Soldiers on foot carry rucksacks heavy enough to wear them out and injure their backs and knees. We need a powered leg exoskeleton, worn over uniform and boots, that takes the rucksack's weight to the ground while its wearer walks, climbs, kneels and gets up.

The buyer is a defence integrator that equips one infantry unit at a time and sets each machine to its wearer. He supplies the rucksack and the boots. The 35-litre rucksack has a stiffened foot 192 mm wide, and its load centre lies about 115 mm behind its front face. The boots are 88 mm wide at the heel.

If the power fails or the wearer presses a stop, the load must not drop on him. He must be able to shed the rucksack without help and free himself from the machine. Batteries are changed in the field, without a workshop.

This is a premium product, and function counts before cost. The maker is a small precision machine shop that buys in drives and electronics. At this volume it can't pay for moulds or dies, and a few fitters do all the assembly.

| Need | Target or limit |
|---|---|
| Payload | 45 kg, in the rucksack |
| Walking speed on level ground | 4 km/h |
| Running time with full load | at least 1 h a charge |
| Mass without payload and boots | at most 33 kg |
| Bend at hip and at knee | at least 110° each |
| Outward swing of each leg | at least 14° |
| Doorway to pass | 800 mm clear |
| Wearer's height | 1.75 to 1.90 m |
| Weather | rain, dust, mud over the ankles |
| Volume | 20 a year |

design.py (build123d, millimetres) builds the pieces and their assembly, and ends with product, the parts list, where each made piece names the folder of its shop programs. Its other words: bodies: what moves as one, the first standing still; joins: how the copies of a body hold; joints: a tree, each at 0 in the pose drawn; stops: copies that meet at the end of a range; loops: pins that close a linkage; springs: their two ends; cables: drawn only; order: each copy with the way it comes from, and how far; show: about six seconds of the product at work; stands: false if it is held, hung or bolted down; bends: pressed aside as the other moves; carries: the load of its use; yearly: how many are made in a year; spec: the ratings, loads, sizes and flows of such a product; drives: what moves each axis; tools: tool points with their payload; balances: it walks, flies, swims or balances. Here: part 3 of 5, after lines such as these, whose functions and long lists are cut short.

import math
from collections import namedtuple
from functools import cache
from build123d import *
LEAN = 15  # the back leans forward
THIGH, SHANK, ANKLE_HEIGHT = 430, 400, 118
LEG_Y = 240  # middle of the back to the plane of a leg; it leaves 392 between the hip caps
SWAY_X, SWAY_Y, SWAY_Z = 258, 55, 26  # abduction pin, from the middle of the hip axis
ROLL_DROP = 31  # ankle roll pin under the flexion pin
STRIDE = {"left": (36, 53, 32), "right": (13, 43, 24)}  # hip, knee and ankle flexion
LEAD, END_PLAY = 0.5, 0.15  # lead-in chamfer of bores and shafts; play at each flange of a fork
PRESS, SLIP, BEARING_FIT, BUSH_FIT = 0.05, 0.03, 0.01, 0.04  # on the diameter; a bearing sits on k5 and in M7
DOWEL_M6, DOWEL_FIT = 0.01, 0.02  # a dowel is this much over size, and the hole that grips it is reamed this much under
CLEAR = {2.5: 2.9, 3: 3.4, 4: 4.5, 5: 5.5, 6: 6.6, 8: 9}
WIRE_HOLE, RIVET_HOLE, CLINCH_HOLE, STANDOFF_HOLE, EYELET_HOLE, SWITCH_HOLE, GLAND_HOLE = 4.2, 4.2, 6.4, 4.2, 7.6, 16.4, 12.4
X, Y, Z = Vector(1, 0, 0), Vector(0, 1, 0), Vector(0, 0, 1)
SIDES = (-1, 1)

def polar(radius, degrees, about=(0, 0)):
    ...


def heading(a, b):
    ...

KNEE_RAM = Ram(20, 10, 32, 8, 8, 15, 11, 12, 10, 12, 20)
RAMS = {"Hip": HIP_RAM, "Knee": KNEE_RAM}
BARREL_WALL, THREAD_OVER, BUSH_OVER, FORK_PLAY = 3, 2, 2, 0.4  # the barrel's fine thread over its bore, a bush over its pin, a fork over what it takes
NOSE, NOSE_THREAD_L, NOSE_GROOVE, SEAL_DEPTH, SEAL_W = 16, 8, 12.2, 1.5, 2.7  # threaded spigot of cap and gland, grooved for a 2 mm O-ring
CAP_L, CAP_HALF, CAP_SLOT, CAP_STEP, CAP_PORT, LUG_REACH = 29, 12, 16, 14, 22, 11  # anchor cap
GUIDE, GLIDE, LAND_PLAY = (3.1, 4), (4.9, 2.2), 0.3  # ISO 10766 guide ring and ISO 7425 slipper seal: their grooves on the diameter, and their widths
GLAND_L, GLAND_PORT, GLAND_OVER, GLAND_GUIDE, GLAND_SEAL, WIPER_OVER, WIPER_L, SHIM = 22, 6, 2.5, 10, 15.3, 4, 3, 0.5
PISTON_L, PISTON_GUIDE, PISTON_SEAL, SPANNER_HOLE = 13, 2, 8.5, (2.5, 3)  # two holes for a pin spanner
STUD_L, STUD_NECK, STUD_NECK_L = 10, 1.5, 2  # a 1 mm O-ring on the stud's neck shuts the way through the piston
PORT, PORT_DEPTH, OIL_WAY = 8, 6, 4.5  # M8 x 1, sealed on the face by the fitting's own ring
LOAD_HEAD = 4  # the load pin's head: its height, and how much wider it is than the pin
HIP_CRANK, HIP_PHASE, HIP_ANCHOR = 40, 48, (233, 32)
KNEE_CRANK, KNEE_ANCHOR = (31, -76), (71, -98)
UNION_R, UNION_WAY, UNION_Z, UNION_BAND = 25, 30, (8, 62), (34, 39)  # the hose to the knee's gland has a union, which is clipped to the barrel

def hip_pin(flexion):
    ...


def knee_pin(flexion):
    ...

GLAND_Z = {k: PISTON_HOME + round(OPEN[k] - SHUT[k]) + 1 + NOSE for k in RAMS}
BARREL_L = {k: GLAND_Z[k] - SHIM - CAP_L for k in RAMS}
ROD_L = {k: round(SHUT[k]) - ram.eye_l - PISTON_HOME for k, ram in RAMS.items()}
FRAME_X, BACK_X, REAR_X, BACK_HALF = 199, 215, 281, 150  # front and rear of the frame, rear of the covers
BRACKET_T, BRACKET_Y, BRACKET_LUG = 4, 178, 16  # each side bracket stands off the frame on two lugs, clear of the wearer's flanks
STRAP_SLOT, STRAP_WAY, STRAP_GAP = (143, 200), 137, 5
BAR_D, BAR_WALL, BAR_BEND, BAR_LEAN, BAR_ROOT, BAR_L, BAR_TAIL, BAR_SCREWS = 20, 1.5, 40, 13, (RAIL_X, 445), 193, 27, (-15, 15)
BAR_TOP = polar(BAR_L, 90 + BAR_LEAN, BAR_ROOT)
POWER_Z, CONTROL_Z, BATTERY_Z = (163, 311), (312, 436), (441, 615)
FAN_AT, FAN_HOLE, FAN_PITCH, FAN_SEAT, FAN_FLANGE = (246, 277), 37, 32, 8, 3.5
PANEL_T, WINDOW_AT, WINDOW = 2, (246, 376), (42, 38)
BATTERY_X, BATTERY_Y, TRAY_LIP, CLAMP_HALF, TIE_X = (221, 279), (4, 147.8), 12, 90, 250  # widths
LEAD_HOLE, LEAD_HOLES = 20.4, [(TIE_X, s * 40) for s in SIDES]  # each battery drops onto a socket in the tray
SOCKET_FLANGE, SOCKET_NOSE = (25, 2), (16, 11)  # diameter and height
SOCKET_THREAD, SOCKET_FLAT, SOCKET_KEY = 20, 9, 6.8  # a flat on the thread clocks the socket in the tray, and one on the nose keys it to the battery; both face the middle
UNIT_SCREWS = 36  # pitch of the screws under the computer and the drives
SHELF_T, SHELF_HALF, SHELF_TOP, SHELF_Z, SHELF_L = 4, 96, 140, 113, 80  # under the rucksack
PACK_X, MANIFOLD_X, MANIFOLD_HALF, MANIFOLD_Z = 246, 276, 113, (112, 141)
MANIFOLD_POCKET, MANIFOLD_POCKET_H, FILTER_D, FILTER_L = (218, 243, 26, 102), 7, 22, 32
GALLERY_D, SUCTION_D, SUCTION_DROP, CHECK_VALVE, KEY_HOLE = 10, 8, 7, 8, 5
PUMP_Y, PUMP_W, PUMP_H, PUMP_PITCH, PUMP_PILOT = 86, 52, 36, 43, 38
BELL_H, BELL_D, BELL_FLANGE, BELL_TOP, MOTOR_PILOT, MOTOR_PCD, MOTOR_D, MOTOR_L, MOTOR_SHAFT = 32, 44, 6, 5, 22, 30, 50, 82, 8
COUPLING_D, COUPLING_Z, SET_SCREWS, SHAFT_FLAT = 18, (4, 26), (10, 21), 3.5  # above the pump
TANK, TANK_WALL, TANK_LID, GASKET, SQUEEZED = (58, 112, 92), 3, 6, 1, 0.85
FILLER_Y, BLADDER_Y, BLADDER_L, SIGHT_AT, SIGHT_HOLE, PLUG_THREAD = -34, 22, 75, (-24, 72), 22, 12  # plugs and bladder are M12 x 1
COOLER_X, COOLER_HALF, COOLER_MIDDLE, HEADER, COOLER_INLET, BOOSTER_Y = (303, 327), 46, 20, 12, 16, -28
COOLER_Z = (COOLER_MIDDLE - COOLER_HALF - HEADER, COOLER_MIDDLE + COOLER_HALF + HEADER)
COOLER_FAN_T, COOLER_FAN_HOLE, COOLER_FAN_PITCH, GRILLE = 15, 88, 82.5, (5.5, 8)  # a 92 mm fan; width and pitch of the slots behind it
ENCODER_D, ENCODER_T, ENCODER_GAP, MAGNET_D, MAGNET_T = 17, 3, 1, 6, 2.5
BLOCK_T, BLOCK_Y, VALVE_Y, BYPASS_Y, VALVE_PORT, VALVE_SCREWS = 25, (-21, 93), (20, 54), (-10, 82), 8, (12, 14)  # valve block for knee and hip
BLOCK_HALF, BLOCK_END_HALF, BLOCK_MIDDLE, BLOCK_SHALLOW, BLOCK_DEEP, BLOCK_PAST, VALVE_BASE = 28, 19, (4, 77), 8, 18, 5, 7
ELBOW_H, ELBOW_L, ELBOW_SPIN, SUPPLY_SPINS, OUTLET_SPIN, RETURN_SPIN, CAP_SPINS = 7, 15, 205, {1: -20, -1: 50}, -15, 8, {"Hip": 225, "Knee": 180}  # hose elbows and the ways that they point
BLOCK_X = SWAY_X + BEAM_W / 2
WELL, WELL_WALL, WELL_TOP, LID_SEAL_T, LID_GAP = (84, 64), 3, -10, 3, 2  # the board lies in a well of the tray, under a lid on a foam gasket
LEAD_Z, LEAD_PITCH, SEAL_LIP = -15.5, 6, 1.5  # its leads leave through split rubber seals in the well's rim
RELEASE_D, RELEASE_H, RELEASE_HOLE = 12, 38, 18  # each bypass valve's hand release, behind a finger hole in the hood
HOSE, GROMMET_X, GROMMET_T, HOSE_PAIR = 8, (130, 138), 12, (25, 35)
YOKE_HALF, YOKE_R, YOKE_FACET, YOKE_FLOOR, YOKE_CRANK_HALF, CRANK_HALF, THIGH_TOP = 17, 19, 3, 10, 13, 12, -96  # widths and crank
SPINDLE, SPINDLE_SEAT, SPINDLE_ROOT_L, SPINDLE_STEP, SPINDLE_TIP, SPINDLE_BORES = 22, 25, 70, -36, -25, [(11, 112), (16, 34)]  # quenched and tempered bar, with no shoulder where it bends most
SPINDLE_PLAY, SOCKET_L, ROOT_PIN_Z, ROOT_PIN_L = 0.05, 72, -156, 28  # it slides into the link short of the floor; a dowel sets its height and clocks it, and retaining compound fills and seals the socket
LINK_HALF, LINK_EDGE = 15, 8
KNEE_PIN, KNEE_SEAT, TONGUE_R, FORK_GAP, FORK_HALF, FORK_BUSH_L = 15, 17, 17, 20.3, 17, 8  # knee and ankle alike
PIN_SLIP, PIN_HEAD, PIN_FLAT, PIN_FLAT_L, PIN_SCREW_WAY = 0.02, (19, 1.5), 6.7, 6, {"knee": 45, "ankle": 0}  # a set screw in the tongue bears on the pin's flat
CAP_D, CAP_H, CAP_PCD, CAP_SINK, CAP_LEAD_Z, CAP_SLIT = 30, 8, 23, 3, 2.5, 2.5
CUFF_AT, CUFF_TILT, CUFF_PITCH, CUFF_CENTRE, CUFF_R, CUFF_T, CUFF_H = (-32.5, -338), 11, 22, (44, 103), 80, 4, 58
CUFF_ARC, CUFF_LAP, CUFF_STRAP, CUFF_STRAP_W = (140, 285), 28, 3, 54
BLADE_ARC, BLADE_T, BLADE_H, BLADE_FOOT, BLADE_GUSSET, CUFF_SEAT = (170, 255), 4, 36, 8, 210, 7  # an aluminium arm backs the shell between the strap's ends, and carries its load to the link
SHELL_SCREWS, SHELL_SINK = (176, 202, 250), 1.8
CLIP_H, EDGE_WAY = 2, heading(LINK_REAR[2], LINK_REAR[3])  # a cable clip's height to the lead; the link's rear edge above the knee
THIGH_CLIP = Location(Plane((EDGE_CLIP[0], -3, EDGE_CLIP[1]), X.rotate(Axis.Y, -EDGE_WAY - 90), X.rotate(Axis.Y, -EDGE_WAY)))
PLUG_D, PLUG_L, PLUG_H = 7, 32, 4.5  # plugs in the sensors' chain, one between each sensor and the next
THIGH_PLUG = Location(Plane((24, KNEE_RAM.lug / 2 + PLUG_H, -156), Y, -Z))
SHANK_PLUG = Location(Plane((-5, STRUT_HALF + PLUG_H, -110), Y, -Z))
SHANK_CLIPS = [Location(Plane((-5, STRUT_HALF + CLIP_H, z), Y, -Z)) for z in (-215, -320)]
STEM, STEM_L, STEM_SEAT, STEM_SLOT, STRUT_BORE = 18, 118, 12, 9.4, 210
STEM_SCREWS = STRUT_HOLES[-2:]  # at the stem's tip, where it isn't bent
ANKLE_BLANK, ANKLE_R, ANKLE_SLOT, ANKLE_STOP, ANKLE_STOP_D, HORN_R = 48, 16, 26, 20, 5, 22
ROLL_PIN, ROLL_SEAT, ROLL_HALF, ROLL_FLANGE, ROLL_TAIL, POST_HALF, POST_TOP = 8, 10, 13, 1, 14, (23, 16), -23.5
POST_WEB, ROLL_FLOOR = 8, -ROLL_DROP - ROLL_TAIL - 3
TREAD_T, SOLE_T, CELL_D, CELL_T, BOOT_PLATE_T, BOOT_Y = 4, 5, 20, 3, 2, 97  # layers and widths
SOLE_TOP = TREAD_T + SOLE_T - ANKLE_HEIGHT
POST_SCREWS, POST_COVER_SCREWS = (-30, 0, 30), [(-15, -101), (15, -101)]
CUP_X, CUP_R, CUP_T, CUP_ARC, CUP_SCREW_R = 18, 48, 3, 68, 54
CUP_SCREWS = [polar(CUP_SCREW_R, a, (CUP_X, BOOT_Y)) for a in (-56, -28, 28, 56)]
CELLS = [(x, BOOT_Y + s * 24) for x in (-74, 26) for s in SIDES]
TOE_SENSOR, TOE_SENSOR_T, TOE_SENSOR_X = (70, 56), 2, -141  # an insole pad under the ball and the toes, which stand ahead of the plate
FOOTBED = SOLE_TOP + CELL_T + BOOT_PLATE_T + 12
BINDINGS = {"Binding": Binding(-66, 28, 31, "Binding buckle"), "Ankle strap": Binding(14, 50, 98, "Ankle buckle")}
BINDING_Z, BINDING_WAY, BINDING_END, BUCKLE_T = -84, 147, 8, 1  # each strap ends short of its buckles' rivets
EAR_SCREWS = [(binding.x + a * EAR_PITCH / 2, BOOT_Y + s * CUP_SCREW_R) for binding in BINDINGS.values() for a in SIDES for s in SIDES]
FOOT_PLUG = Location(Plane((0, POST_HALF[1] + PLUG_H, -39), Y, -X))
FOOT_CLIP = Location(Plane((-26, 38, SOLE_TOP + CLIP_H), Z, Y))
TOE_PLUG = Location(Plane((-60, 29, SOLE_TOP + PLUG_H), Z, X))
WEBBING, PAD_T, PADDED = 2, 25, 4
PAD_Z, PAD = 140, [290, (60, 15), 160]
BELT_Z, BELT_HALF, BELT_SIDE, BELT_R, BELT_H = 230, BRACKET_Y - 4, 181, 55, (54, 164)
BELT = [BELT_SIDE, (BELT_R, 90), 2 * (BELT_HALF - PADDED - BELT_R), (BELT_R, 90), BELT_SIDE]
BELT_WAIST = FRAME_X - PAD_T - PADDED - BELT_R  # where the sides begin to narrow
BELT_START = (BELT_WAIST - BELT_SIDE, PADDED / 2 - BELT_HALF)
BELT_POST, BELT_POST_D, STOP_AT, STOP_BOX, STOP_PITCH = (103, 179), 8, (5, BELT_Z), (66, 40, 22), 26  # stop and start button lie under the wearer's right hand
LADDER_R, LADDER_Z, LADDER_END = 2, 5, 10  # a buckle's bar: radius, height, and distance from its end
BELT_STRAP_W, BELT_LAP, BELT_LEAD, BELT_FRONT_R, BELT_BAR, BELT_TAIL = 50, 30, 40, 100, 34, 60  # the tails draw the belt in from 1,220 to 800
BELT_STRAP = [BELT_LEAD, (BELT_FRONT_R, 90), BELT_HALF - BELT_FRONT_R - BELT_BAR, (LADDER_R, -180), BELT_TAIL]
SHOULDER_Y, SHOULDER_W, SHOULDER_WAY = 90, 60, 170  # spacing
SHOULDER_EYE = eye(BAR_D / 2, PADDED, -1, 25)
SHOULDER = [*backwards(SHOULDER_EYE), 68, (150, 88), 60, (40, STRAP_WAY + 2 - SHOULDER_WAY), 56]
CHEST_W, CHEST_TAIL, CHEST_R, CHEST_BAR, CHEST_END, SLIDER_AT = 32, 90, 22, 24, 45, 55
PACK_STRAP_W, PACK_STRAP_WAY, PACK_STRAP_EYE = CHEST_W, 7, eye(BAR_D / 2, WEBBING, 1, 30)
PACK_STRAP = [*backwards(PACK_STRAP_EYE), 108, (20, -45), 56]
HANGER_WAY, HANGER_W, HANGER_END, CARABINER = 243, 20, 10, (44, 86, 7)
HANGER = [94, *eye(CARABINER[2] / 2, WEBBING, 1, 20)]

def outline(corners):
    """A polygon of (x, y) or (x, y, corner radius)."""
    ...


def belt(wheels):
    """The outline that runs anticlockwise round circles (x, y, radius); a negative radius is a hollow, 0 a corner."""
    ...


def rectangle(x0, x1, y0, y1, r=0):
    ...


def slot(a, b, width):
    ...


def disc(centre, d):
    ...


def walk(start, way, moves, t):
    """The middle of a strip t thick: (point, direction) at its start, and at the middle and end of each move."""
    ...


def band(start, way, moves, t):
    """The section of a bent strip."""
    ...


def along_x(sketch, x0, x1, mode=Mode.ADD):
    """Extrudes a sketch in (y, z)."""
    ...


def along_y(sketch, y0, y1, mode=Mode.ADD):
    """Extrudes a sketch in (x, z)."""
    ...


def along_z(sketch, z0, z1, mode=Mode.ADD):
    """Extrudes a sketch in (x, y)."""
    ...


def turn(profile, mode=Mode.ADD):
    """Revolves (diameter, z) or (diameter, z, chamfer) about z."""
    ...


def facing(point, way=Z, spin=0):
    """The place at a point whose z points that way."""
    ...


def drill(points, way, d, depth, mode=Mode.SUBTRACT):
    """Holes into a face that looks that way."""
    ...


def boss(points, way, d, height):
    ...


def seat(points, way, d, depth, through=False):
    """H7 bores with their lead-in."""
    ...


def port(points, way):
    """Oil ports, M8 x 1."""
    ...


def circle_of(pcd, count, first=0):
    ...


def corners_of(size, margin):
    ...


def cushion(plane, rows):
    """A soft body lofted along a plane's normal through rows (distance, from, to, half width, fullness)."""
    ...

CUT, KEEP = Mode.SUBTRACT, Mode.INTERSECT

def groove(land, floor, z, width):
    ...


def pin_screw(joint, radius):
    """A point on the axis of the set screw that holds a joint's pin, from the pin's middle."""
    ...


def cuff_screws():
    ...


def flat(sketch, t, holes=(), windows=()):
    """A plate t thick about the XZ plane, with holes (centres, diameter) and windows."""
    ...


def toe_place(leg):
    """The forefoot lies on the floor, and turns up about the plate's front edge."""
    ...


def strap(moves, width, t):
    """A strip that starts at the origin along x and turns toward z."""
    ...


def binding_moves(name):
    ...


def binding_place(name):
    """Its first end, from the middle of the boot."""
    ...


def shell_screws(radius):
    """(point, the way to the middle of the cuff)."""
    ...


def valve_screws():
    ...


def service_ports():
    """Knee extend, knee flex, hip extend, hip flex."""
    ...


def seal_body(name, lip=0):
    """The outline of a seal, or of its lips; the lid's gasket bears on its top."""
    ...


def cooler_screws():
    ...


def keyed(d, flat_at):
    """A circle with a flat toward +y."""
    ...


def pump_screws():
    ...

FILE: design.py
def make_bell_housing():
    with BuildPart() as part:
        along_z(rectangle(-PUMP_W / 2, PUMP_W / 2, -PUMP_W / 2, PUMP_W / 2, 4.5), 0, BELL_FLANGE)
        along_z(disc((0, 0), BELL_D), 0, BELL_H)
        seat([(0, 0, 0)], -Z, PUMP_PILOT, BELL_H - BELL_TOP)
        seat([(0, 0, BELL_H)], Z, MOTOR_PILOT, BELL_TOP)
        drill([(x, y, BELL_FLANGE) for x, y in pump_screws()], Z, CLEAR[4], BELL_FLANGE)
        drill([(x, y, BELL_H) for x, y in circle_of(MOTOR_PCD, 4, 45)], Z, CLEAR[3], BELL_TOP)
        drill([(BELL_D / 2, 0, z) for z in SET_SCREWS], X, KEY_HOLE, 8)  # for the key on the coupling's screws
    return part.part


# ---- Harness

def make_back_pad():
    with BuildPart() as part:
        strap(PAD, 2 * BACK_HALF, PAD_T)
    return part.part


def make_pad_tab():
    with BuildPart() as part:
        flat(rectangle(-31, 8, -20, 20, 2), WEBBING, [([(0, 0)], EYELET_HOLE)])
    return part.part


def make_waist_belt():
    narrow, wide = (h / 2 for h in BELT_H)
    half = [(-200, narrow), (BELT_WAIST - BELT_SIDE, narrow), (BELT_WAIST, wide), (200, wide)]
    with BuildPart() as part:
        along_z(band(BELT_START, 0, BELT, PADDED), -wide - 1, wide + 1)
        along_y(outline(half + [(x, -z) for x, z in half[::-1]]), -BRACKET_Y, BRACKET_Y, KEEP)
        drill([(BELT_POST[0], BELT_HALF, BELT_POST[1] - BELT_Z)], Y, BELT_POST_D + 0.2, 2 * BELT_HALF)
        drill([(STOP_AT[0] + s * STOP_PITCH / 2, BELT_HALF, 0) for s in SIDES], Y, CLEAR[5], PADDED)
    return part.part


def make_belt_strap():
    with BuildPart() as part:
        strap(BELT_STRAP, BELT_STRAP_W, WEBBING)
    return part.part


def make_shoulder_strap():
    with BuildPart() as part:
        strap(SHOULDER, SHOULDER_W, PADDED)
    return part.part


SHOULDER_START = walk(polar((BAR_D + PADDED) / 2, SHOULDER_WAY - 90, BAR_TOP), SHOULDER_WAY + 180, SHOULDER_EYE, PADDED)[-1][0]
PACK_STRAP_START = walk(polar((BAR_D + WEBBING) / 2, PACK_STRAP_WAY + 90, BAR_TOP), PACK_STRAP_WAY + 180, PACK_STRAP_EYE, WEBBING)[-1][0]
SHOULDER_END = walk(SHOULDER_START, SHOULDER_WAY - 180, SHOULDER, PADDED)[-1][0]
CHEST_REACH = math.dist(STRAP_SLOT, SHOULDER_END) * math.cos(math.radians(heading(STRAP_SLOT, SHOULDER_END) - STRAP_WAY)) + PADDED / 2  # slot to the shoulder strap's face
CHEST = [CHEST_TAIL, (BRACKET_T / 2, -180), CHEST_REACH - STRAP_GAP / 2 - CHEST_R, (CHEST_R, -90), BRACKET_Y + BRACKET_T - CHEST_R - CHEST_BAR, (LADDER_R, 180), CHEST_END]


def make_chest_strap():
    with BuildPart() as part:
        strap(CHEST, CHEST_W, WEBBING)
    return part.part


def make_pack_strap():
    with BuildPart() as part:
        strap(PACK_STRAP, PACK_STRAP_W, WEBBING)
    return part.part


def make_hanger():
    with BuildPart() as part:
        strap(HANGER, HANGER_W, WEBBING)
        drill([(HANGER_END, 0, -WEBBING)], -Z, EYELET_HOLE, 2 * WEBBING)
    return part.part


# ---- Bought parts

HEADS = {"ISO4762": {2.5: (4.5, 2.5), 3: (5.5, 3), 4: (7, 4), 5: (8.5, 5), 6: (10, 6), 8: (13, 8)}, "ISO7380": {3: (5.7, 1.65), 4: (7.6, 2.2), 5: (9.5, 2.75)}, "TAPPING": {2.9: (5.5, 2.4)}}


def hexagon(across, z0, z1, mode=Mode.ADD):
    along_z(outline(circle_of(across / math.cos(math.pi / 6), 6)), z0, z1, mode)


@cache
def make_screw(name):
    standard, size = name.split()
    d, length = (float(v) for v in size.lstrip("M").split("x"))
    across, high = HEADS[standard][d]
    head = [(across, high, 0.1 * d)] if standard == "ISO4762" else [(across, 0.15 * high), (0.85 * across, 0.55 * high), (0.55 * across, high)]
    tip = [(0.6, -length), (d, 0.8 * d - length)] if standard == "TAPPING" else [(d, -length, min(0.12 * d, 0.6))]
    with BuildPart() as part:
        turn([(0, -length), *tip, (d, 0), (across, 0), *head, (0, high)])
        hexagon(0.75 * d if standard == "ISO4762" else 0.55 * d, 0.45 * high, high, CUT)
    return part.part


def make_round(profile):
    """A bought part that is plainly round."""
    with BuildPart() as part:
        turn(profile)
    return part.part


def make_ring(inside, outside, z0, z1):
    return make_round([(inside, z0), (outside, z0), (outside, z1), (inside, z1)])


def make_dowel(d, length):
    return make_round([(0, 0), (d + DOWEL_M6, 0, d / 10), (d + DOWEL_M6, length, d / 10), (0, length)])


def make_bush(inside, outside, length, flange_d, flange_t):
    """Flange above z = 0, sleeve below, for an H7 seat; the bore is E10 once it is pressed in."""
    return make_round([(inside + 0.07, flange_t, 0.3), (flange_d, flange_t), (flange_d, 0), (outside + BUSH_FIT, 0), (outside + BUSH_FIT, flange_t - length, 0.3), (inside + 0.07, flange_t - length)])


def make_o_ring(inside, cord):
    with BuildPart() as part:
        Torus((inside + cord) / 2, cord / 2)
    return part.part


def make_plain_bush(inside, length):
    return make_ring(inside + 0.05, inside + BUSH_OVER + BUSH_FIT, -length / 2, length / 2)


def make_slipper_seal(inside, outside):
    """It is drawn as it is before the groove squeezes it."""
    return make_ring(inside - 0.35, outside + 0.35, 0.2, GLIDE[1] - 0.2)


def make_guide_ring(inside, outside):
    return make_ring(inside, outside, 0.1, GUIDE[1] - 0.1)


def make_shim(ram):
    return make_ring(ram.bore + THREAD_OVER + 0.2, ram.bore + 2 * BARREL_WALL, -SHIM, 0)


CLIPS = {8: (6, 12, 0.7), 10: (8, 16, 1)}  # DIN 6799 for each pin: groove, outside, thickness


def make_load_pin(pin):
    """The flag on its head bears on the cap's step, and keeps it turned to the load."""
    grip, head, (floor, _, t) = 2 * CAP_HALF + 0.1, (pin + LOAD_HEAD) / 2, CLIPS[pin]
    with BuildPart() as part:
        turn([(0, 0), (pin - 0.02, 0), *groove(pin - 0.02, floor, -grip, -t - 0.05), (pin - 0.02, -grip - t - 1.8, LEAD), (0, -grip - t - 1.8)])
        along_z(belt([(0, 0, head), (CAP_STEP - 0.1, -head, 0), (CAP_STEP - 0.1, head, 0)]), 0, LOAD_HEAD)
    return part.part


def make_pin_clip(pin):
    floor, outside, t = CLIPS[pin]
    mouth = [(0, 0.43 * floor), (floor / 3, 0.43 * floor), (outside / 2 + 1, 0.75 * floor)]
    with BuildPart() as part:
        turn([(floor, 0), (outside, 0), (outside, t), (floor, t)])
        along_z(outline([(x, -y) for x, y in mouth] + mouth[::-1]), 0, t, CUT)
    return part.part

def make_elbow():
    """The hose leaves along x."""
    with BuildPart() as part:
        turn([(0, 1 - PORT_DEPTH), (PORT, 1 - PORT_DEPTH, LEAD), (PORT, 0), (11, 0), (11, ELBOW_H + 5.5, 1), (0, ELBOW_H + 5.5)])
        boss([(0, 0, ELBOW_H)], X, HOSE + 2, ELBOW_L)
        drill([(0, 0, -PORT_DEPTH)], -Z, OIL_WAY + 0.2, PORT_DEPTH + ELBOW_H + 3)
        drill([(ELBOW_L, 0, ELBOW_H)], X, OIL_WAY, ELBOW_L)
    return part.part


def make_screw_in(across, d, high, thread=PORT, stud=PORT_DEPTH - 1):
    """A sensor, valve or plug on a threaded stud."""
    with BuildPart() as part:
        turn([(0, -stud), (thread, -stud, LEAD), (thread, 0), (d, 0), (d, high, 1), (0, high)])
        hexagon(across, 0, 4)
    return part.part


def make_bladder():
    return make_round([(4, -TANK_LID), (PLUG_THREAD, -TANK_LID, LEAD), (PLUG_THREAD, 0), (18, 0), (18, 3), (49, 3, 4), (49, BLADDER_L, 5), (0, BLADDER_L), (0, BLADDER_L - 1.5), (46, BLADDER_L - 1.5, 4), (46, 4.5, 3), (4, 4.5)])


def make_filter():
    """The oil goes straight through, to a port at its far end."""
    with BuildPart() as part:
        turn([(0, 1 - PORT_DEPTH), (PORT, 1 - PORT_DEPTH, LEAD), (PORT, 0), (FILTER_D, 0), (FILTER_D, FILTER_L, 1), (0, FILTER_L)])
        hexagon(FILTER_D + 0.5, 0, 6)
        drill([(0, 0, FILTER_L)], Z, OIL_WAY, FILTER_L + PORT_DEPTH)
        port([(0, 0, FILTER_L)], Z)
    return part.part


def make_accumulator(d, high):
    with BuildPart() as part:
        turn([(0, 1 - PORT_DEPTH), (PORT, 1 - PORT_DEPTH, LEAD), (PORT, 0), (16, 0), (16, 6), (d, 6, d / 5), (d, high, d / 5), (0, high)])
        hexagon(17, 0, 5)
    return part.part


def cooler_ports():
    """Both inlets, the return accumulator, and the outlet: (point, way)."""
    (front, rear), (bottom, top) = COOLER_X, COOLER_Z
    return [*[((front, s * COOLER_INLET, bottom + HEADER / 2), -X) for s in SIDES], ((front, BOOSTER_Y, top - HEADER / 2), -X), (((front + rear) / 2, 0, top), Z)]


def make_cooler():
    with BuildPart() as part:
        along_x(rectangle(-COOLER_HALF, COOLER_HALF, *COOLER_Z, 2), *COOLER_X)
        for y in range(-32, 33, 8):
            along_x(rectangle(y - 2.5, y + 2.5, COOLER_Z[0] + HEADER + 1, COOLER_Z[1] - HEADER - 1), *COOLER_X, CUT)
        for at, way in cooler_ports():
            port([at], way)
        drill([(COOLER_X[1], y, z) for y, z in cooler_screws()], X, 4, 11)
    return part.part


def make_cooler_fan():
    with BuildPart() as part:
        along_z(rectangle(-COOLER_HALF, COOLER_HALF, -COOLER_HALF, COOLER_HALF, 4), 0, COOLER_FAN_T)
        along_z(disc((0, 0), COOLER_FAN_HOLE), 0, COOLER_FAN_T, CUT)
        along_z(disc((0, 0), 34), 1, COOLER_FAN_T - 1)
        for k in range(8):
            along_z(slot((0, 0), polar(COOLER_FAN_HOLE / 2, 45 * k), 2), 3, COOLER_FAN_T - 2)
        drill([(x, y, COOLER_FAN_T) for x, y in corners_of((COOLER_FAN_PITCH, COOLER_FAN_PITCH), 0)], Z, CLEAR[4], COOLER_FAN_T)
    return part.part


def make_servo_valve():
    with BuildPart() as part:
        along_z(rectangle(-17.5, 17.5, -16, 16, 3), 0, VALVE_BASE)
        along_z(rectangle(-10, 10, -16, 16, 2), VALVE_BASE, 18)
        along_z(rectangle(-10, 10, -13, 13, 6), 18, 35)
        drill([(a * VALVE_SCREWS[1], b * VALVE_SCREWS[0], VALVE_BASE) for a in SIDES for b in SIDES], Z, CLEAR[3], VALVE_BASE)
    return part.part


def make_bypass_valve():
    with BuildPart() as part:
        along_z(rectangle(-17.5, 17.5, -10, 10, 3), 0, VALVE_BASE)
        turn([(0, VALVE_BASE), (19, VALVE_BASE), (19, 28, 2), (RELEASE_D, 28), (RELEASE_D, RELEASE_H, 1), (0, RELEASE_H)])
        drill([(a * VALVE_SCREWS[1], 0, VALVE_BASE) for a in SIDES], Z, CLEAR[3], VALVE_BASE)
    return part.part


def make_pump():
    with BuildPart() as part:
        along_z(rectangle(-PUMP_W / 2, PUMP_W / 2, -PUMP_W / 2, PUMP_W / 2, 4.5), 0, PUMP_H)
        turn([(0, PUMP_H), (PUMP_PILOT - 0.04, PUMP_H), (PUMP_PILOT - 0.04, PUMP_H + 2, LEAD), (0, PUMP_H + 2)])
        drill([(x, y, PUMP_H) for x, y in pump_screws()], Z, CLEAR[4], PUMP_H)
        drill([(0, 0, PUMP_H + 2)], Z, MOTOR_SHAFT + 0.1, 30)
    return part.part


def flatted(profile, z0, z1):
    """A shaft with a flat for the coupling's screw."""
    with BuildPart() as part:
        turn(profile)
        along_z(rectangle(SHAFT_FLAT, 9, -5, 5), z0, z1, CUT)
    return part.part


def make_pump_shaft():
    return flatted([(0, 8.1), (MOTOR_SHAFT, 8.1, LEAD), (MOTOR_SHAFT, PUMP_H + 14, LEAD), (0, PUMP_H + 14)], PUMP_H + 5, PUMP_H + 14)


def make_coupling():
    with BuildPart() as part:
        turn([(MOTOR_SHAFT, COUPLING_Z[0]), (COUPLING_D, COUPLING_Z[0], LEAD), (COUPLING_D, COUPLING_Z[1], LEAD), (MOTOR_SHAFT, COUPLING_Z[1])])
        drill([(COUPLING_D / 2, 0, z) for z in SET_SCREWS], X, 3, COUPLING_D / 2)
    return part.part


def make_set_screw(d, length):
    with BuildPart() as part:
        turn([(0, -length), (d, -length, 0.12 * d), (d, 0), (0, 0)])
        hexagon(d / 2, -0.4 * length, 0, CUT)
    return part.part


def make_motor():
    with BuildPart() as part:
        turn([(MOTOR_SHAFT + 0.1, -2), (MOTOR_PILOT - 0.04, -2, LEAD), (MOTOR_PILOT - 0.04, 0), (MOTOR_D, 0, LEAD), (MOTOR_D, MOTOR_L - 14), (MOTOR_D - 4, MOTOR_L - 14), (MOTOR_D - 4, MOTOR_L, 2), (0, MOTOR_L),
              (0, 66.1), (MOTOR_SHAFT + 0.1, 66.1), (MOTOR_SHAFT + 0.1, 58.2), (25, 58.2), (25, 9.8), (MOTOR_SHAFT + 0.1, 9.8)])
        drill([(x, y, 0) for x, y in circle_of(MOTOR_PCD, 4, 45)], -Z, 3, 7)
    return part.part


def make_motor_rotor():
    return flatted([(0, -16), (MOTOR_SHAFT, -16, LEAD), (MOTOR_SHAFT, 10), (24, 10), (24, 58), (MOTOR_SHAFT, 58), (MOTOR_SHAFT, 66), (0, 66)], -16, -6)


def make_unit(size, ribs=0):
    """A cased module on two M4 threads; x is its height on the frame."""
    wide, high, deep = size
    with BuildPart() as part:
        along_z(rectangle(-high / 2, high / 2, -wide / 2, wide / 2, 3), 0, deep)
        for k in range(ribs):
            x = (k + 1) * high / (ribs + 1) - high / 2
            along_z(rectangle(x - 2, x + 2, -wide, wide), deep - 4, deep, CUT)
        drill([(0, s * UNIT_SCREWS / 2, 0) for s in SIDES], -Z, 4, 8)
    return part.part


def make_battery():
    half, inlet = (BATTERY_Y[1] - BATTERY_Y[0]) / 2, (TIE_X, sum(BATTERY_Y) / 2 + LEAD_HOLES[0][1], BATTERY_Z[0])
    with BuildPart() as part:
        along_y(rectangle(*BATTERY_X, *BATTERY_Z, 4), -half, half)
        chamfer([e for f in part.faces().filter_by(Axis.Y) for e in f.edges()], 2)
        drill([inlet], -Z, SOCKET_FLANGE[0] + 1, SOCKET_FLANGE[1] + 0.5)
        extrude(Pos(*inlet) * keyed(SOCKET_NOSE[0] + 1, SOCKET_KEY + 0.5), SOCKET_NOSE[1] + 0.5, Z, mode=CUT)
        drill([(270, -half, 535)], -Y, 7, 1)  # button of its charge gauge
    return part.part


def make_battery_socket():
    """Its plus contact lies toward +x."""
    (flange_d, flange_h), (nose_d, nose_h) = SOCKET_FLANGE, SOCKET_NOSE
    with BuildPart() as part:
        turn([(12.5, -5.5), (SOCKET_THREAD, -5.5), (SOCKET_THREAD, 0), (flange_d, 0), (flange_d, flange_h), (nose_d, flange_h), (nose_d, nose_h, 1), (12.5, nose_h)])
        for flat_at, low, high in ((SOCKET_FLAT, -5.5, 0), (SOCKET_KEY, flange_h, nose_h)):
            along_z(rectangle(-flange_d, flange_d, flat_at, flange_d), low, high, CUT)
    return part.part


def make_lead_seal(name):
    """Split rubber that grips its leads, with a lip on each side of the wall."""
    half, (d, holes) = WELL_WALL / 2, (TRUNK, [0]) if name == "trunk" else (LEAD_WIRE, [-1.5, -0.5, 0.5, 1.5])
    with BuildPart() as part:
        along_z(seal_body(name), -half, half)
        for s in SIDES:
            along_z(seal_body(name, SEAL_LIP), s * half, s * (half + SEAL_LIP))
        drill([(k * LEAD_PITCH, 0, half + SEAL_LIP) for k in holes], Z, d, 2 * (half + SEAL_LIP))
    return part.part


def make_toe_sensor():
    long, wide = TOE_SENSOR
    with BuildPart() as part:
        along_z(slot(((wide - long) / 2, 0), ((long - wide) / 2, 0), wide), 0, TOE_SENSOR_T)
    return part.part


def make_cable_clip():
    """The lead runs along z."""
    with BuildPart() as part:
        along_z(rectangle(-CLIP_H, -1.2, -4, 4), -4, 4)
        along_z(rectangle(-CLIP_H, 2.2, -2.2, 2.2, 0.7), -2, 2)
        drill([(0, 0, 4)], Z, 2.4, 8)
    return part.part


def make_chain_plug():
    """Plug and socket, mated, on their base; the lead runs along z."""
    with BuildPart() as part:
        turn([(0, -PLUG_L / 2), (PLUG_D, -PLUG_L / 2, 1.5), *groove(PLUG_D, PLUG_D - 1, -0.5, 1), (PLUG_D, PLUG_L / 2, 1.5), (0, PLUG_L / 2)])
        along_z(rectangle(-PLUG_H, -2, -4, 4), -12, -2)
    return part.part


def make_hose_union():
    """About the barrel's axis; two crimp ferrules and their nut lie along z."""
    (low, high), outside = UNION_Z, KNEE_RAM.bore + 2 * BARREL_WALL
    with BuildPart() as part:
        along_z(disc((0, 0), outside + 2), *UNION_BAND)
        along_z(rectangle(0, UNION_R, -3, 3), *UNION_BAND)
        for way in (Vector(polar(1, s * (90 - UNION_WAY))) for s in SIDES):
            boss([way * 10 + Z * sum(UNION_BAND) / 2], way, 10, outside / 2 - 7)
        along_z(disc((UNION_R, 0), HOSE + 3), low, high)
        along_z(outline([(UNION_R + x, y) for x, y in circle_of(HOSE + 5, 6)]), high - 20, high - 12)
        drill([(0, 0, high)], Z, outside, high)
        drill([(UNION_R, 0, high)], Z, HOSE + 0.4, high)
    return part.part


def make_hose_grommet():
    """Slit rubber that holds both knee hoses where they leave the housing."""
    with BuildPart() as part:
        along_x(rectangle(-GROMMET_T / 2, GROMMET_T / 2, HOSE_PAIR[0] - 5.5, HOSE_PAIR[1] + 5.5, 1), *GROMMET_X)
        drill([(GROMMET_X[1], 0, z) for z in HOSE_PAIR], X, HOSE + 0.6, GROMMET_X[1] - GROMMET_X[0])
    return part.part


def make_fan():
    with BuildPart() as part:
        along_z(rectangle(-20, 20, -20, 20, 3), 0, FAN_FLANGE)
        along_z(disc((0, 0), 39), 0, 10)
        along_z(disc((0, 0), FAN_HOLE), 0, 10, CUT)
        along_z(disc((0, 0), 20), 1, 10)
        for k in range(6):
            along_z(slot((0, 0), polar(18.4, 60 * k), 1.6), 3, 10)
        drill([(x, y, FAN_FLANGE) for x, y in corners_of((FAN_PITCH, FAN_PITCH), 0)], Z, 3.2, FAN_FLANGE)
    return part.part


def make_display():
    w, h = WINDOW
    with BuildPart() as part:
        along_z(rectangle(-w / 2 - 2, w / 2 + 2, -h / 2 - 2, h / 2 + 2), -2, 0)
        along_z(rectangle(-16.8, 16.8, -14.8, 14.8), -9, -2)
    return part.part


def make_stop_button():
    """A collar guards the mushroom against knocks; the start button lies beside it."""
    long, wide, high = STOP_BOX
    with BuildPart() as stop:
        turn([(0, 0), (38, 0), (38, 15, LEAD), (33, 15), (33, 2), (14, 2), (14, 6), (29, 6), (29, 14, 3), (0, 14)])
    with BuildPart() as part:
        along_z(rectangle(-long / 2, long / 2, -wide / 2, wide / 2, 5), 0, high)
        add(Pos((wide - long) / 2, 0, high) * stop.part)
        boss([(wide / 2, 0, high)], Z, 16, 1.5)
        drill([(s * STOP_PITCH / 2, 0, 0) for s in SIDES], -Z, 5, 8)
    return part.part


def make_cable_gland():
    with BuildPart() as part:
        turn([(5, -8), (12, -8, LEAD), (12, 5.5), (16.7, 5.5), (16.7, 22, 2.4), (5, 22)])
        hexagon(15, 0, 3.5)
        drill([(0, 0, 22)], Z, 5, 30)
    return part.part


def make_nut(d, across, high):
    with BuildPart() as part:
        hexagon(across, 0, high)
        drill([(0, 0, high)], Z, d, high)
    return part.part


def make_buckle(wide, long, thick):
    """Lies on z = 0, its length along x."""
    with BuildPart() as part:
        along_z(rectangle(-long / 2, long / 2, -wide / 2, wide / 2, 4), 0, thick)
        chamfer(part.faces().sort_by(Axis.Z)[-1].edges(), thick / 5)
        for s in SIDES:
            along_z(disc((0, s * (wide / 2 + long / 6)), long / 2), thick / 3, thick, CUT)
        along_x(rectangle(thick / 4 - wide / 2, wide / 2 - thick / 4, thick / 5, 0.8 * thick), -long, long, CUT)
    return part.part


def make_ladder_buckle(strap_w, bar, thick):
    """At each end the strap runs round a bar, and a lip nips its tail."""
    half, wide, nip = bar + LADDER_END, strap_w + 8, LADDER_Z + LADDER_R + WEBBING - 0.2
    with BuildPart() as part:
        add(make_buckle(wide, 2 * half, thick))
        for s in SIDES:
            along_z(rectangle(s * (bar - LADDER_R - WEBBING - 1), s * (half + 1), -strap_w / 2 - 0.5, strap_w / 2 + 0.5), 0, thick, CUT)
            along_y(disc((s * bar, LADDER_Z), 2 * LADDER_R), 1 - wide / 2, wide / 2 - 1)
            along_y(rectangle(s * (half - 6), s * (half - 3), nip, nip + 2.2), 1.5 - wide / 2, wide / 2 - 1.5)
    return part.part


def make_slider():
    """Both layers of a strap pass through it along x."""
    with BuildPart() as part:
        along_z(rectangle(-7, 7, -CHEST_W / 2 - 3, CHEST_W / 2 + 3, 2), -5.5, 5.5)
        for s in SIDES:
            along_x(rectangle(-CHEST_W / 2 - 0.3, CHEST_W / 2 + 0.3, s * BRACKET_T / 2, s * (BRACKET_T / 2 + WEBBING - 0.2)), -7, 7, CUT)
    return part.part


def make_toggle():
    with BuildPart() as part:
        along_y(rectangle(-6, 6, 0, 9, 2), -18, 18)
    return part.part


def make_ratchet(width):
    """Its rivet stands at the origin, and the strap passes between its base and its lever."""
    half, under = width / 2, BUCKLE_T + WEBBING - 0.2
    with BuildPart() as part:
        along_z(belt([(0, 0, 7), (14, -half - 1.5, 0), (40, -half - 1.5, 0), (40, half + 1.5, 0), (14, half + 1.5, 0)]), 0, BUCKLE_T)
        for s in SIDES:
            along_y(outline([(15, 0), (39, 0), (39, 6, 2), (15, 10, 3)]), s * half, s * (half + 1.5))
        along_y(belt([(21, under + 2.8, 2.8), (35, under + 1.5, 1.5)]), -half, half)
        drill([(0, 0, BUCKLE_T)], Z, RIVET_HOLE, BUCKLE_T)
    return part.part


def make_carabiner():
    """Its top bar lies along y through the origin."""
    wide, long, wire = CARABINER
    with BuildPart() as part:
        with BuildLine() as path:
            FilletPolyline((0, (wire - wide) / 2), (long - wire, (wire - wide) / 2), (long - wire, (wide - wire) / 2), (0, (wide - wire) / 2), radius=9, close=True)
        with BuildSketch(Plane(origin=path.wire() @ 0, z_dir=path.wire() % 0)):
            Circle(wire / 2)
        sweep(path=path.wire())
    return part.part


def boot(leg):
    """The wearer's boot about the ankle pin."""
    floor, heel, ball, toes = -ANKLE_HEIGHT, SOLE_TOP + CELL_T + BOOT_PLATE_T, -104, toe_place(leg)
    bend, half = math.radians(toes.orientation.Y), TOE_SENSOR[1] / 2 + 1
    rise = lambda x: max(ball - x, 0) * math.tan(bend)
    vamp = [(-246, -92, 18), (-236, -80, 33), (-205, -72, 46), (-170, -62, 50), (-138, -48, 45), (-100, -22, 43), (-50, -24, 41), (0, -30, 41), (36, -42, 36), (56, -66, 20)]
    toe = lambda x: ball + (x - ball) * math.cos(bend) if x < ball else x
    tip, root = ((toes * Pos(TOE_SENSOR_X + s * (TOE_SENSOR[0] / 2 + 2), 0, FOOTBED)).position for s in SIDES)
    with BuildPart() as forefoot:
        along_z(belt([(-208, 0, 44), (-160, 0, 54), (ball, -46, 0), (ball, 46, 0), (-160, 0, 54)]), floor, floor + 19)
    with BuildPart() as straps:
        for name, binding in BINDINGS.items():
            extrude(binding_place(name) * Plane.XZ.location * band((0, 1 - 8), 0, binding_moves(name), 16), binding.width / 2 + 0.5, both=True)
    with BuildPart() as part:
        add(toes * forefoot.part)
        along_z(belt([(ball - 3, -44, 0), (CUP_X, 0, 44), (ball - 3, 44, 0)]), heel, FOOTBED)
        add(cushion(Plane(origin=(0, 0, 0), x_dir=Z, z_dir=X), [(toe(x), heel + 3 + rise(toe(x)), top + rise(toe(x)), wide, 3) for x, top, wide in vamp]))
        add(cushion(Plane.XY, [(-80, -110, 48, 36, 2.4), (-40, -128, 38, 39, 2.4), (5, -116, 12, 41, 2.3), (52, -116, -8, 44, 2.2)]))
        add(straps.part, mode=CUT)
        along_z(slot((-70, 0), (-52, 0), 2 * half + 4), FOOTBED - 2, 60, CUT)
        along_y(outline([(tip.X, tip.Z), (root.X, root.Z), (-70, root.Z), (-70, tip.Z + 8), (tip.X - 1, tip.Z + 8)]), -half, half, CUT)
    return part.part


def make_left_boot():
    return boot("left")


def make_right_boot():
    return boot("right")


def make_rucksack():
    bag = [(82, 350, 428, 62, 2.4), (100, 330, 462, 108, 2.6), (140, 292, 488, 140, 3), (215, 285, 498, 156, 3.6), (330, 285, 496, 162, 3.8), (450, 285, 484, 158, 3.8), (525, 286, 474, 150, 3.4), (585, 287, 426, 136, 3), (622, 290, 352, 112, 2.8)]
    strap_end, way = walk(PACK_STRAP_START, PACK_STRAP_WAY + 180, PACK_STRAP, WEBBING)[-1]
    under = polar(WEBBING / 2, way - 90, strap_end)
    with BuildPart() as part:
        add(cushion(Plane.XY, bag))
        along_y(outline([(440, 118), (500, 128, 30), (545, 176, 50), (552, 326, 20), (440, 326)]), -112, 112)  # rear pocket
        along_y(outline([(440, 312), (556, 312, 6), (548, 350, 40), (500, 408, 30), (440, 408)]), -118, 118)  # its flap
        along_y(outline([(322, 296, 5), (404, 278, 5), (404, 212, 5), (322, 230, 5)]), -166, 166)  # webbing band
        along_y(outline([(318, 198, 5), (390, 182, 5), (390, 137, 5), (318, 153, 5)]), -150, 150)  # lower band
        along_y(slot((470, 450), (540, 342), 14), -121, 121)  # straps of the flap
        for s in SIDES:
            for a, b in (((505, 144), (505, 106)), ((547, 225), (548, 177))):
                along_y(slot(a, b, 5), s * 60, s * 85)  # their tails
        along_y(slot((445, 110), (445, -5), 5), -40, -35)  # draw cord
        along_y(outline([(340, 482, 10), (396, 466, 10), (392, 396, 10), (338, 410, 10)]), -168, 168)  # side pouches
        along_y(outline([(300, 600), (330, 600), under, polar(24, way + 180, under)]), -PACK_STRAP_W / 2 - 4, PACK_STRAP_W / 2 + 4)  # lug of the hanging strap
        along_y(outline([(REAR_X + 4, SHELF_Z, 3), (365, SHELF_Z), (365, 190), (REAR_X + 4, 190)]), -SHELF_HALF, SHELF_HALF)  # stiffened foot
        along_y(rectangle(200, 366, 60, SHELF_Z), -SHELF_HALF - 1, SHELF_HALF + 1, CUT)
        for s in SIDES:  # sleeves for the shelf's lips
            along_x(outline([(s * y, z) for y, z in ((SHELF_HALF, 60), (SHELF_HALF + 9, 60), (SHELF_HALF + 9, 144), (SHELF_HALF + 3.5, 144), (SHELF_HALF + 3.5, SHELF_Z + 4), (SHELF_HALF, SHELF_Z + 0.5))]), 200, 366, CUT)
    return part.part


# ---- Where each copy sits, and the order in which they go together
# Screws in metal and the cylinders' threads are set with medium threadlocker. Piston and rod end are torqued against the rod's flats, and the gland against the cap's ears.
# The gland goes on over a fitting sleeve, and its shim is peeled until its port lines up at full torque.

def tilt(x=0, y=0, z=0, way=0):
    """The place at a point whose x points that way in the side view."""
    return Pos(x, y, z) * Rot(0, -way, 0)


def other_side(place):
    (x, y, z), (a, b, c) = place.position, place.orientation
    return Location((x, -y, z), (-a, b, -c))


HIP, KNEE, _ = STRIDE["left"]
HIP_Z = ANKLE_HEIGHT + THIGH * math.cos(math.radians(HIP - LEAN)) + SHANK * math.cos(math.radians(KNEE - HIP + LEAN))
FRAMES = {"back": tilt(0, 0, HIP_Z, LEAN)}  # each body's place, as if it were on the left
for leg, (hip, knee, ankle) in STRIDE.items():
    arm = FRAMES["back"] * Pos(0, -LEG_Y, 0)
    thigh = arm * tilt(way=-hip)
    shank = thigh * tilt(z=-THIGH, way=knee)
    foot = shank * tilt(z=-SHANK, way=-ankle)
    FRAMES |= {f"{leg} {name}": place for name, place in {"hip arm": arm, "hip yoke": thigh, "thigh": thigh, "shank": shank, "ankle link": foot, "foot": foot}.items()}
    FRAMES[f"{leg} pump"] = FRAMES[f"{leg} pack"] = FRAMES["back"] * Pos(PACK_X, -PUMP_Y, MANIFOLD_Z[1])
    FRAMES[f"{leg} back"] = FRAMES["back"]
    for kind, link, anchor, pin, spin in (("Hip", arm, HIP_ANCHOR, hip_pin(hip), 0), ("Knee", thigh, KNEE_ANCHOR, knee_pin(knee), 180)):
        barrel_place = link * tilt(anchor[0], 0, anchor[1], heading(anchor, pin) - 90) * Rot(0, 0, spin)
        FRAMES[f"{leg} {kind.lower()} barrel"] = barrel_place
        FRAMES[f"{leg} {kind.lower()} rod"] = barrel_place * Pos(0, 0, math.dist(anchor, pin) - RAMS[kind].eye_l - ROD_L[kind])  # at the piston's shoulder
PLACES, BODIES, JOINS = {}, {}, []
HERE = Location()


def world(frame, place=HERE):
    place = FRAMES[frame] * place
    return other_side(place) if frame.startswith("right") else place


def point(frame, at=(0, 0, 0)):
    return [round(v, 3) for v in world(frame, Pos(*at)).position]


def way_of(frame, way):
    return [round(v, 5) for v in world(frame, Pos(*way)).position - world(frame).position]


def body_of(frame):
    return "back" if frame.endswith(("back", "pack")) else frame


def latest(piece):
    return f"{piece}-{len(PLACES[piece])}"


def put(piece, frame, places=HERE, come=None, travel=40, on=None, how="press", **words):
    """A step of the assembly: copies of a piece on a body, the way they come from, and what they are joined to."""
    copies, mates = [], [latest(p) for p in ([on] if isinstance(on, str) else on or [])]
    for place in places if isinstance(places, list) else [places]:
        PLACES.setdefault(piece, []).append(world(frame, place))
        copies.append(latest(piece))
        BODIES.setdefault(body_of(frame), []).append(copies[-1])
        JOINS.extend([copies[-1], mate, how] for mate in mates)
    return {"put": copies, **({"from": way_of(frame, come), "travel": travel} if come else {}), **words}


def fit(piece, frame, points, way, travel=None, spin=0, **words):
    """Round pieces and screws that go in along their own axis."""
    length = float(piece.split("x")[-1]) if travel is None else 0
    return put(piece, frame, [facing(p, way, spin) for p in points], way, travel or length + 12, **words)


def group(name, steps, frame, come, travel):
    return [{"group": name, "steps": steps}, {"put": [f"@{name}"], "from": way_of(frame, come), "travel": travel}]


def together(first, *more):
    """The parts of one bought unit."""
    return first | {"put": [copy for step in (first, *more) for copy in step["put"]]}


def named(kind, piece):
    """The hip's cylinder has its own size of each piece."""
    return f"Hip {piece.lower()}" if kind == "Hip" else piece


def cylinder_steps(leg, kind):
    case, rod, name, ram, own = f"{leg} {kind.lower()} barrel", f"{leg} {kind.lower()} rod", f"{leg} {kind.lower()}", RAMS[kind], lambda piece: named(kind, piece)
    head, ring, eye_z = GLAND_Z[kind], NOSE_GROOVE + SEAL_W / 2, ROD_L[kind] + ram.eye_l
    seal = lambda piece, frame, z: put(own(piece), frame, Pos(0, 0, z), in_place="opened")
    return [
        put(f"{kind} rod", rod),
        *group(f"{name} gland", [put(own("Gland"), case, Pos(0, 0, head)), put(own("Gland shim"), case, Pos(0, 0, head), -Z, 20), seal("Head seal", case, head - ring),
                                 seal("Rod guide", case, head + GLAND_GUIDE), seal("Rod seal", case, head + GLAND_SEAL), fit(own("Wiper"), case, [(0, 0, head + GLAND_L - WIPER_L)], Z, 10, on=own("Gland"))], case, -Z, head),
        seal("Stud seal", rod, -STUD_NECK_L / 2),
        put(own("Piston"), rod, Pos(0, 0, -PISTON_L), -Z, 15),
        seal("Piston guide", rod, PISTON_GUIDE - PISTON_L),
        seal("Piston seal", rod, PISTON_SEAL - PISTON_L),
        put(f"{kind} barrel", case, Pos(0, 0, CAP_L), -Z, BARREL_L[kind] + 5),
        *([put("Hose union", case, Rot(0, 0, UNION_WAY), -Z, 40, on="Knee barrel", how="clamp")] if kind == "Knee" else []),
        *group(f"{name} cap", [put(own("Cylinder cap"), case), seal("Head seal", case, CAP_L + ring)], case, -Z, 20),
        *group(f"{name} rod end", [put(own("Rod end"), rod, Pos(0, 0, eye_z)), fit(own("Eye bush"), rod, [(0, 0, eye_z)], Y, 20, on=own("Rod end"))], rod, Z, 15),
        *[fit("Hose elbow", case, [(ram.flat, 0, z)], X, 15, spin) for z, spin in ((CAP_PORT, CAP_SPINS[kind]), (head + GLAND_PORT, 180))],
    ]


def load_pin_steps(leg, kind):
    case = f"{leg} {kind.lower()} barrel"
    return [fit(named(kind, "Load pin"), case, [(0, -CAP_HALF, 0)], -Y, 45, 90), put(named(kind, "Pin clip"), case, facing((0, CAP_HALF + 0.1, 0), Y, 180), X, 40)]


def fork_bush_steps(fork, frame, at):
    """They are pressed in from outside until they are flush."""
    return [put("Fork bush", frame, at * facing((0, s * (FORK_HALF - FORK_BUSH_L / 2), 0), Y * s), Y * s, 15, on=fork) for s in SIDES]


def encoder_steps(leg, joint, fork, at, tongue, pin_at):
    name, pin, out = f"{leg} {joint}", pin_at * facing((0, 0, 0), -Y, PIN_SCREW_WAY[joint]), pin_screw(joint, 1)
    return [
        *group(f"{name} pin", [put("Joint pin", tongue, pin), put("Encoder magnet", tongue, pin * Pos(0, 0, FORK_HALF - MAGNET_T), -Y, 8, on="Joint pin", how="glue")], tongue, Y, 40),
        put("Pin set screw", tongue, pin_at * facing(out * (PIN_FLAT + 8), out), out, 25),
        *group(f"{name} encoder", [put("Encoder cap", fork, at * facing((0, -FORK_HALF, 0), -Y)),
                                   put("Encoder", fork, at * facing((0, -FORK_HALF - ENCODER_GAP, 0), -Y), Y, 8, on="Encoder cap", how="glue"),
                                   *[put("Grommet", fork, at * facing((s * CAP_D / 2, -FORK_HALF - CAP_LEAD_Z, 0), X * s), X * s, 10, on="Encoder cap", how="glue") for s in SIDES]], fork, -Y, 15),
        put("Screw M2.5x10", fork, [at * facing((x, CAP_SINK - CAP_H - FORK_HALF, z), -Y) for x, z in circle_of(CAP_PCD, 2, 90)], -Y, 20),
    ]


def stick(piece, frame, places, on):
    """Clips and plugs on their adhesive bases."""
    return [put(piece, frame, place, Plane(place).x_dir, 10, on=on, how="glue") for place in places]


def foot_steps(leg):
    foot, link, shank, side = f"{leg} foot", f"{leg} ankle link", f"{leg} shank", leg.capitalize()
    lying, ankle, under = lambda y, z: Pos(0, y, z) * Rot(-90, 0, 0), Pos(0, 0, -SHANK), SOLE_TOP - SOLE_T
    cup_screws = [(x, y, SOLE_TOP) for x, y in CUP_SCREWS]
    up_shank = Vector(polar(1, 90 + STRIDE[leg][2])[0], 0, polar(1, 90 + STRIDE[leg][2])[1])
    return [
        put("Boot bracket", foot),
        put("Sole plate", foot, lying(0, SOLE_TOP - SOLE_T / 2), -Z, 15),
        fit("Button screw M5x16", foot, [(x, 0, under) for x in POST_SCREWS], -Z),
        *group(f"{leg} ankle link", [put("Ankle link", link), *[fit("Roll bush", link, [(s * ROLL_HALF, 0, -ROLL_DROP)], X * s, 15, on="Ankle link") for s in SIDES]], foot, Z, 35),
        put("Dowel 8x45", foot, facing((-22.5, 0, -ROLL_DROP), X), X, 55, on="Boot bracket"),
        *group(f"{leg} ankle yoke", [put("Ankle yoke", shank, ankle), *fork_bush_steps("Ankle yoke", shank, ankle)], foot, up_shank, 50),
        put("Dowel 5x32", shank, ankle * facing((0, -16, ANKLE_STOP), Y), Y, 40, on="Ankle yoke"),
        *encoder_steps(leg, "ankle", shank, ankle, link, HERE),
        *stick("Chain plug", foot, [FOOT_PLUG], "Boot bracket"),
        *stick("Cable clip", foot, [FOOT_CLIP], "Sole plate"),
        *stick("Chain plug", foot, [TOE_PLUG], "Sole plate"),
        put(f"{side} ankle cover", foot, HERE, -Y, 70),
        fit("Tapping screw 2.9x25", foot, [(x, POST_WEB, z) for x, z in POST_COVER_SCREWS], Y),
        fit("Foot load cell", foot, [(x, y, SOLE_TOP) for x, y in CELLS], Z, 10, on="Sole plate", how="glue"),
        put("Boot plate", foot, lying(BOOT_Y, SOLE_TOP + CELL_T + BOOT_PLATE_T / 2), Z, 10, on="Foot load cell", how="glue"),
        *group(f"{leg} heel cup", [put("Heel cup", foot, Pos(0, BOOT_Y, 0)), fit("Insert M4", foot, cup_screws, -Z, 12, on="Heel cup")], foot, Z, 30),
        put("Binding post", foot, [Pos(b.x, BOOT_Y + s * CUP_R, SOLE_TOP) * Rot(0, 0, 90 * s) for b in BINDINGS.values() for s in SIDES], Z, 30),
        fit("Button screw M4x12", foot, [(x, y, under) for x, y in CUP_SCREWS + EAR_SCREWS], -Z),
        put("Tread", foot, lying(0, under - TREAD_T / 2), -Z, 15, on="Sole plate", how="glue"),
    ]


def toe_sensor_place(leg):
    return toe_place(leg) * Pos(TOE_SENSOR_X, BOOT_Y, FOOTBED)


def boot_steps(leg):
    foot, side, outside, posts, buckles, straps = f"{leg} foot", leg.capitalize(), CUP_R + CUP_T, len(PLACES["Binding post"]) - 2 * len(BINDINGS), [], []
    for name, (x, *_, buckle) in BINDINGS.items():
        straps.append(put(name, foot, Pos(0, BOOT_Y, 0) * binding_place(name), in_place="threaded"))
        for s in SIDES:
            at, posts = lambda y: [(x, BOOT_Y + s * y, BINDING_Z)], posts + 1
            buckles += [put(buckle, foot, facing(*at(outside), Y * s, -s * BINDING_WAY), path=[way_of(foot, move) for move in (Y * s * 8, X * 180)]),
                        fit("Rivet", foot, at(outside + BUCKLE_T), Y * s, 10, on=buckle, how="stake")]
            JOINS.extend([[latest("Rivet"), f"Binding post-{posts}", "stake"], [latest(name), latest(buckle), "clamp"]])  # the ratchets bite on the strap, and their levers let it go
    shod = [put(f"{side} boot", foot, Pos(0, BOOT_Y, 0)), put("Toe sensor", foot, toe_sensor_place(leg), on=f"{side} boot", how="glue", path=[way_of(foot, move) for move in (Z * 3, X * (-TOE_SENSOR_X - 70), Z * 150)])]
    return [*buckles, *group(f"{leg} boot", shod, foot, Z, 80), *straps]

def leg_steps(leg):
    thigh, shank, side = f"{leg} thigh", f"{leg} shank", leg.capitalize()
    cuff = tilt(CUFF_AT[0], 0, CUFF_AT[1], CUFF_TILT) * Pos(*CUFF_CENTRE, 0) * Rot(-90, 0, 0)
    lap = polar(CUFF_R + CUFF_T + CUFF_STRAP / 2, CUFF_ARC[1] - CUFF_LAP)
    return [
        put(f"{side} thigh link", thigh),
        put("Lug bush", thigh, facing((KNEE_ANCHOR[0], 0, KNEE_ANCHOR[1]), Y), Y, 15, on=f"{side} thigh link"),
        put("Spindle", thigh, Pos(0, 0, THIGH_TOP), Z, SPINDLE_ROOT_L + 10, on=f"{side} thigh link", how="glue"),
        put("Dowel 6x28", thigh, facing((0, -ROOT_PIN_L / 2, ROOT_PIN_Z), Y), Y, 35, on="Spindle"),
        *group(f"{leg} shank", [put("Shank", shank), *fork_bush_steps("Shank", shank, HERE)], shank, -X, 60),
        *encoder_steps(leg, "knee", shank, HERE, thigh, Pos(0, 0, -THIGH)),
        *group(f"{leg} knee cylinder", cylinder_steps(leg, "Knee"), thigh, X, 60),
        *load_pin_steps(leg, "Knee"),
        put("Dowel 8x24", shank, facing((KNEE_CRANK[0], -CRANK_HALF, KNEE_CRANK[1]), Y), -Y, 35, on="Shank"),
        *stick("Chain plug", thigh, [THIGH_PLUG], f"{side} thigh link"),
        *stick("Cable clip", thigh, [THIGH_CLIP], f"{side} thigh link"),
        *stick("Chain plug", shank, [SHANK_PLUG], "Shank"),
        *stick("Cable clip", shank, SHANK_CLIPS, "Shank"),
        put("Cuff arm", thigh, cuff, Y, 15),
        fit("Screw M5x16", thigh, [(x, LINK_HALF + CUFF_SEAT, z) for x, z in cuff_screws()], Y),
        put("Thigh cuff", thigh, cuff, Plane(cuff * facing(*shell_screws(0)[1])).z_dir, 15),
        *[put("Button screw M3x6", thigh, cuff * facing(at, way), Plane(cuff * facing(at, way)).z_dir, 18) for at, way in shell_screws(CUFF_R + SHELL_SINK)],
        put("Cuff strap", thigh, cuff * tilt(lap[0], 0, lap[1], CUFF_ARC[1] - CUFF_LAP + 90), on="Thigh cuff", how="sew", in_place="wound"),  # sewn through the shell's stitch holes at one end; the other closes with hook-and-loop tape
        *group(f"{leg} foot", foot_steps(leg), shank, -Z, STEM_L + 10),
        fit("Screw M5x16", shank, [(STEM_SEAT, 0, z - SHANK) for z in STEM_SCREWS], X),
    ]


# A servo valve's A lies toward +y on either leg, so the mirrored right block brings the loaded side of each cylinder to the other port, and takes the other spool
SERVO_VALVES = {"left": ("Knee valve", "Hip valve"), "right": ("Right knee valve", "Right hip valve")}


def valve_steps(leg):
    arm, name = f"{leg} hip arm", f"{leg.capitalize()} valve block"
    at = lambda x, y, z: (BLOCK_X + x, y, SWAY_Z + z)
    shallow, deep = BLOCK_T - BLOCK_SHALLOW, BLOCK_T - BLOCK_DEEP
    return [
        put(name, arm, Pos(*at(0, 0, 0))),
        fit("Plug 5", arm, [at(shallow, BLOCK_Y[0], s * VALVE_PORT) for s in SIDES] + [at(deep, BLOCK_Y[0], 0)], -Y, 12, on=name),
        fit("Plug 5", arm, [at(deep, BLOCK_Y[1], 0)], Y, 12, on=name),
        *[fit(valve, arm, [at(BLOCK_T, y, 0)], X, 15) for valve, y in zip(SERVO_VALVES[leg], VALVE_Y)],
        fit("Bypass valve", arm, [at(BLOCK_T, y, 0) for y in BYPASS_Y], X, 15),
        fit("Screw M3x12", arm, [at(BLOCK_T + VALVE_BASE, y, z) for y, z in valve_screws()], X),
        fit("Pressure sensor", arm, [at(deep, service_ports()[0], -BLOCK_HALF)], -Z, 12),
        fit("Hose elbow", arm, [at(deep, y, BLOCK_HALF) for y in service_ports()], Z, 12, spin=ELBOW_SPIN),
        *[fit("Hose elbow", arm, [at(shallow, BLOCK_Y[1], s * VALVE_PORT)], Y, 12, spin=spin) for s, spin in SUPPLY_SPINS.items()],
    ]
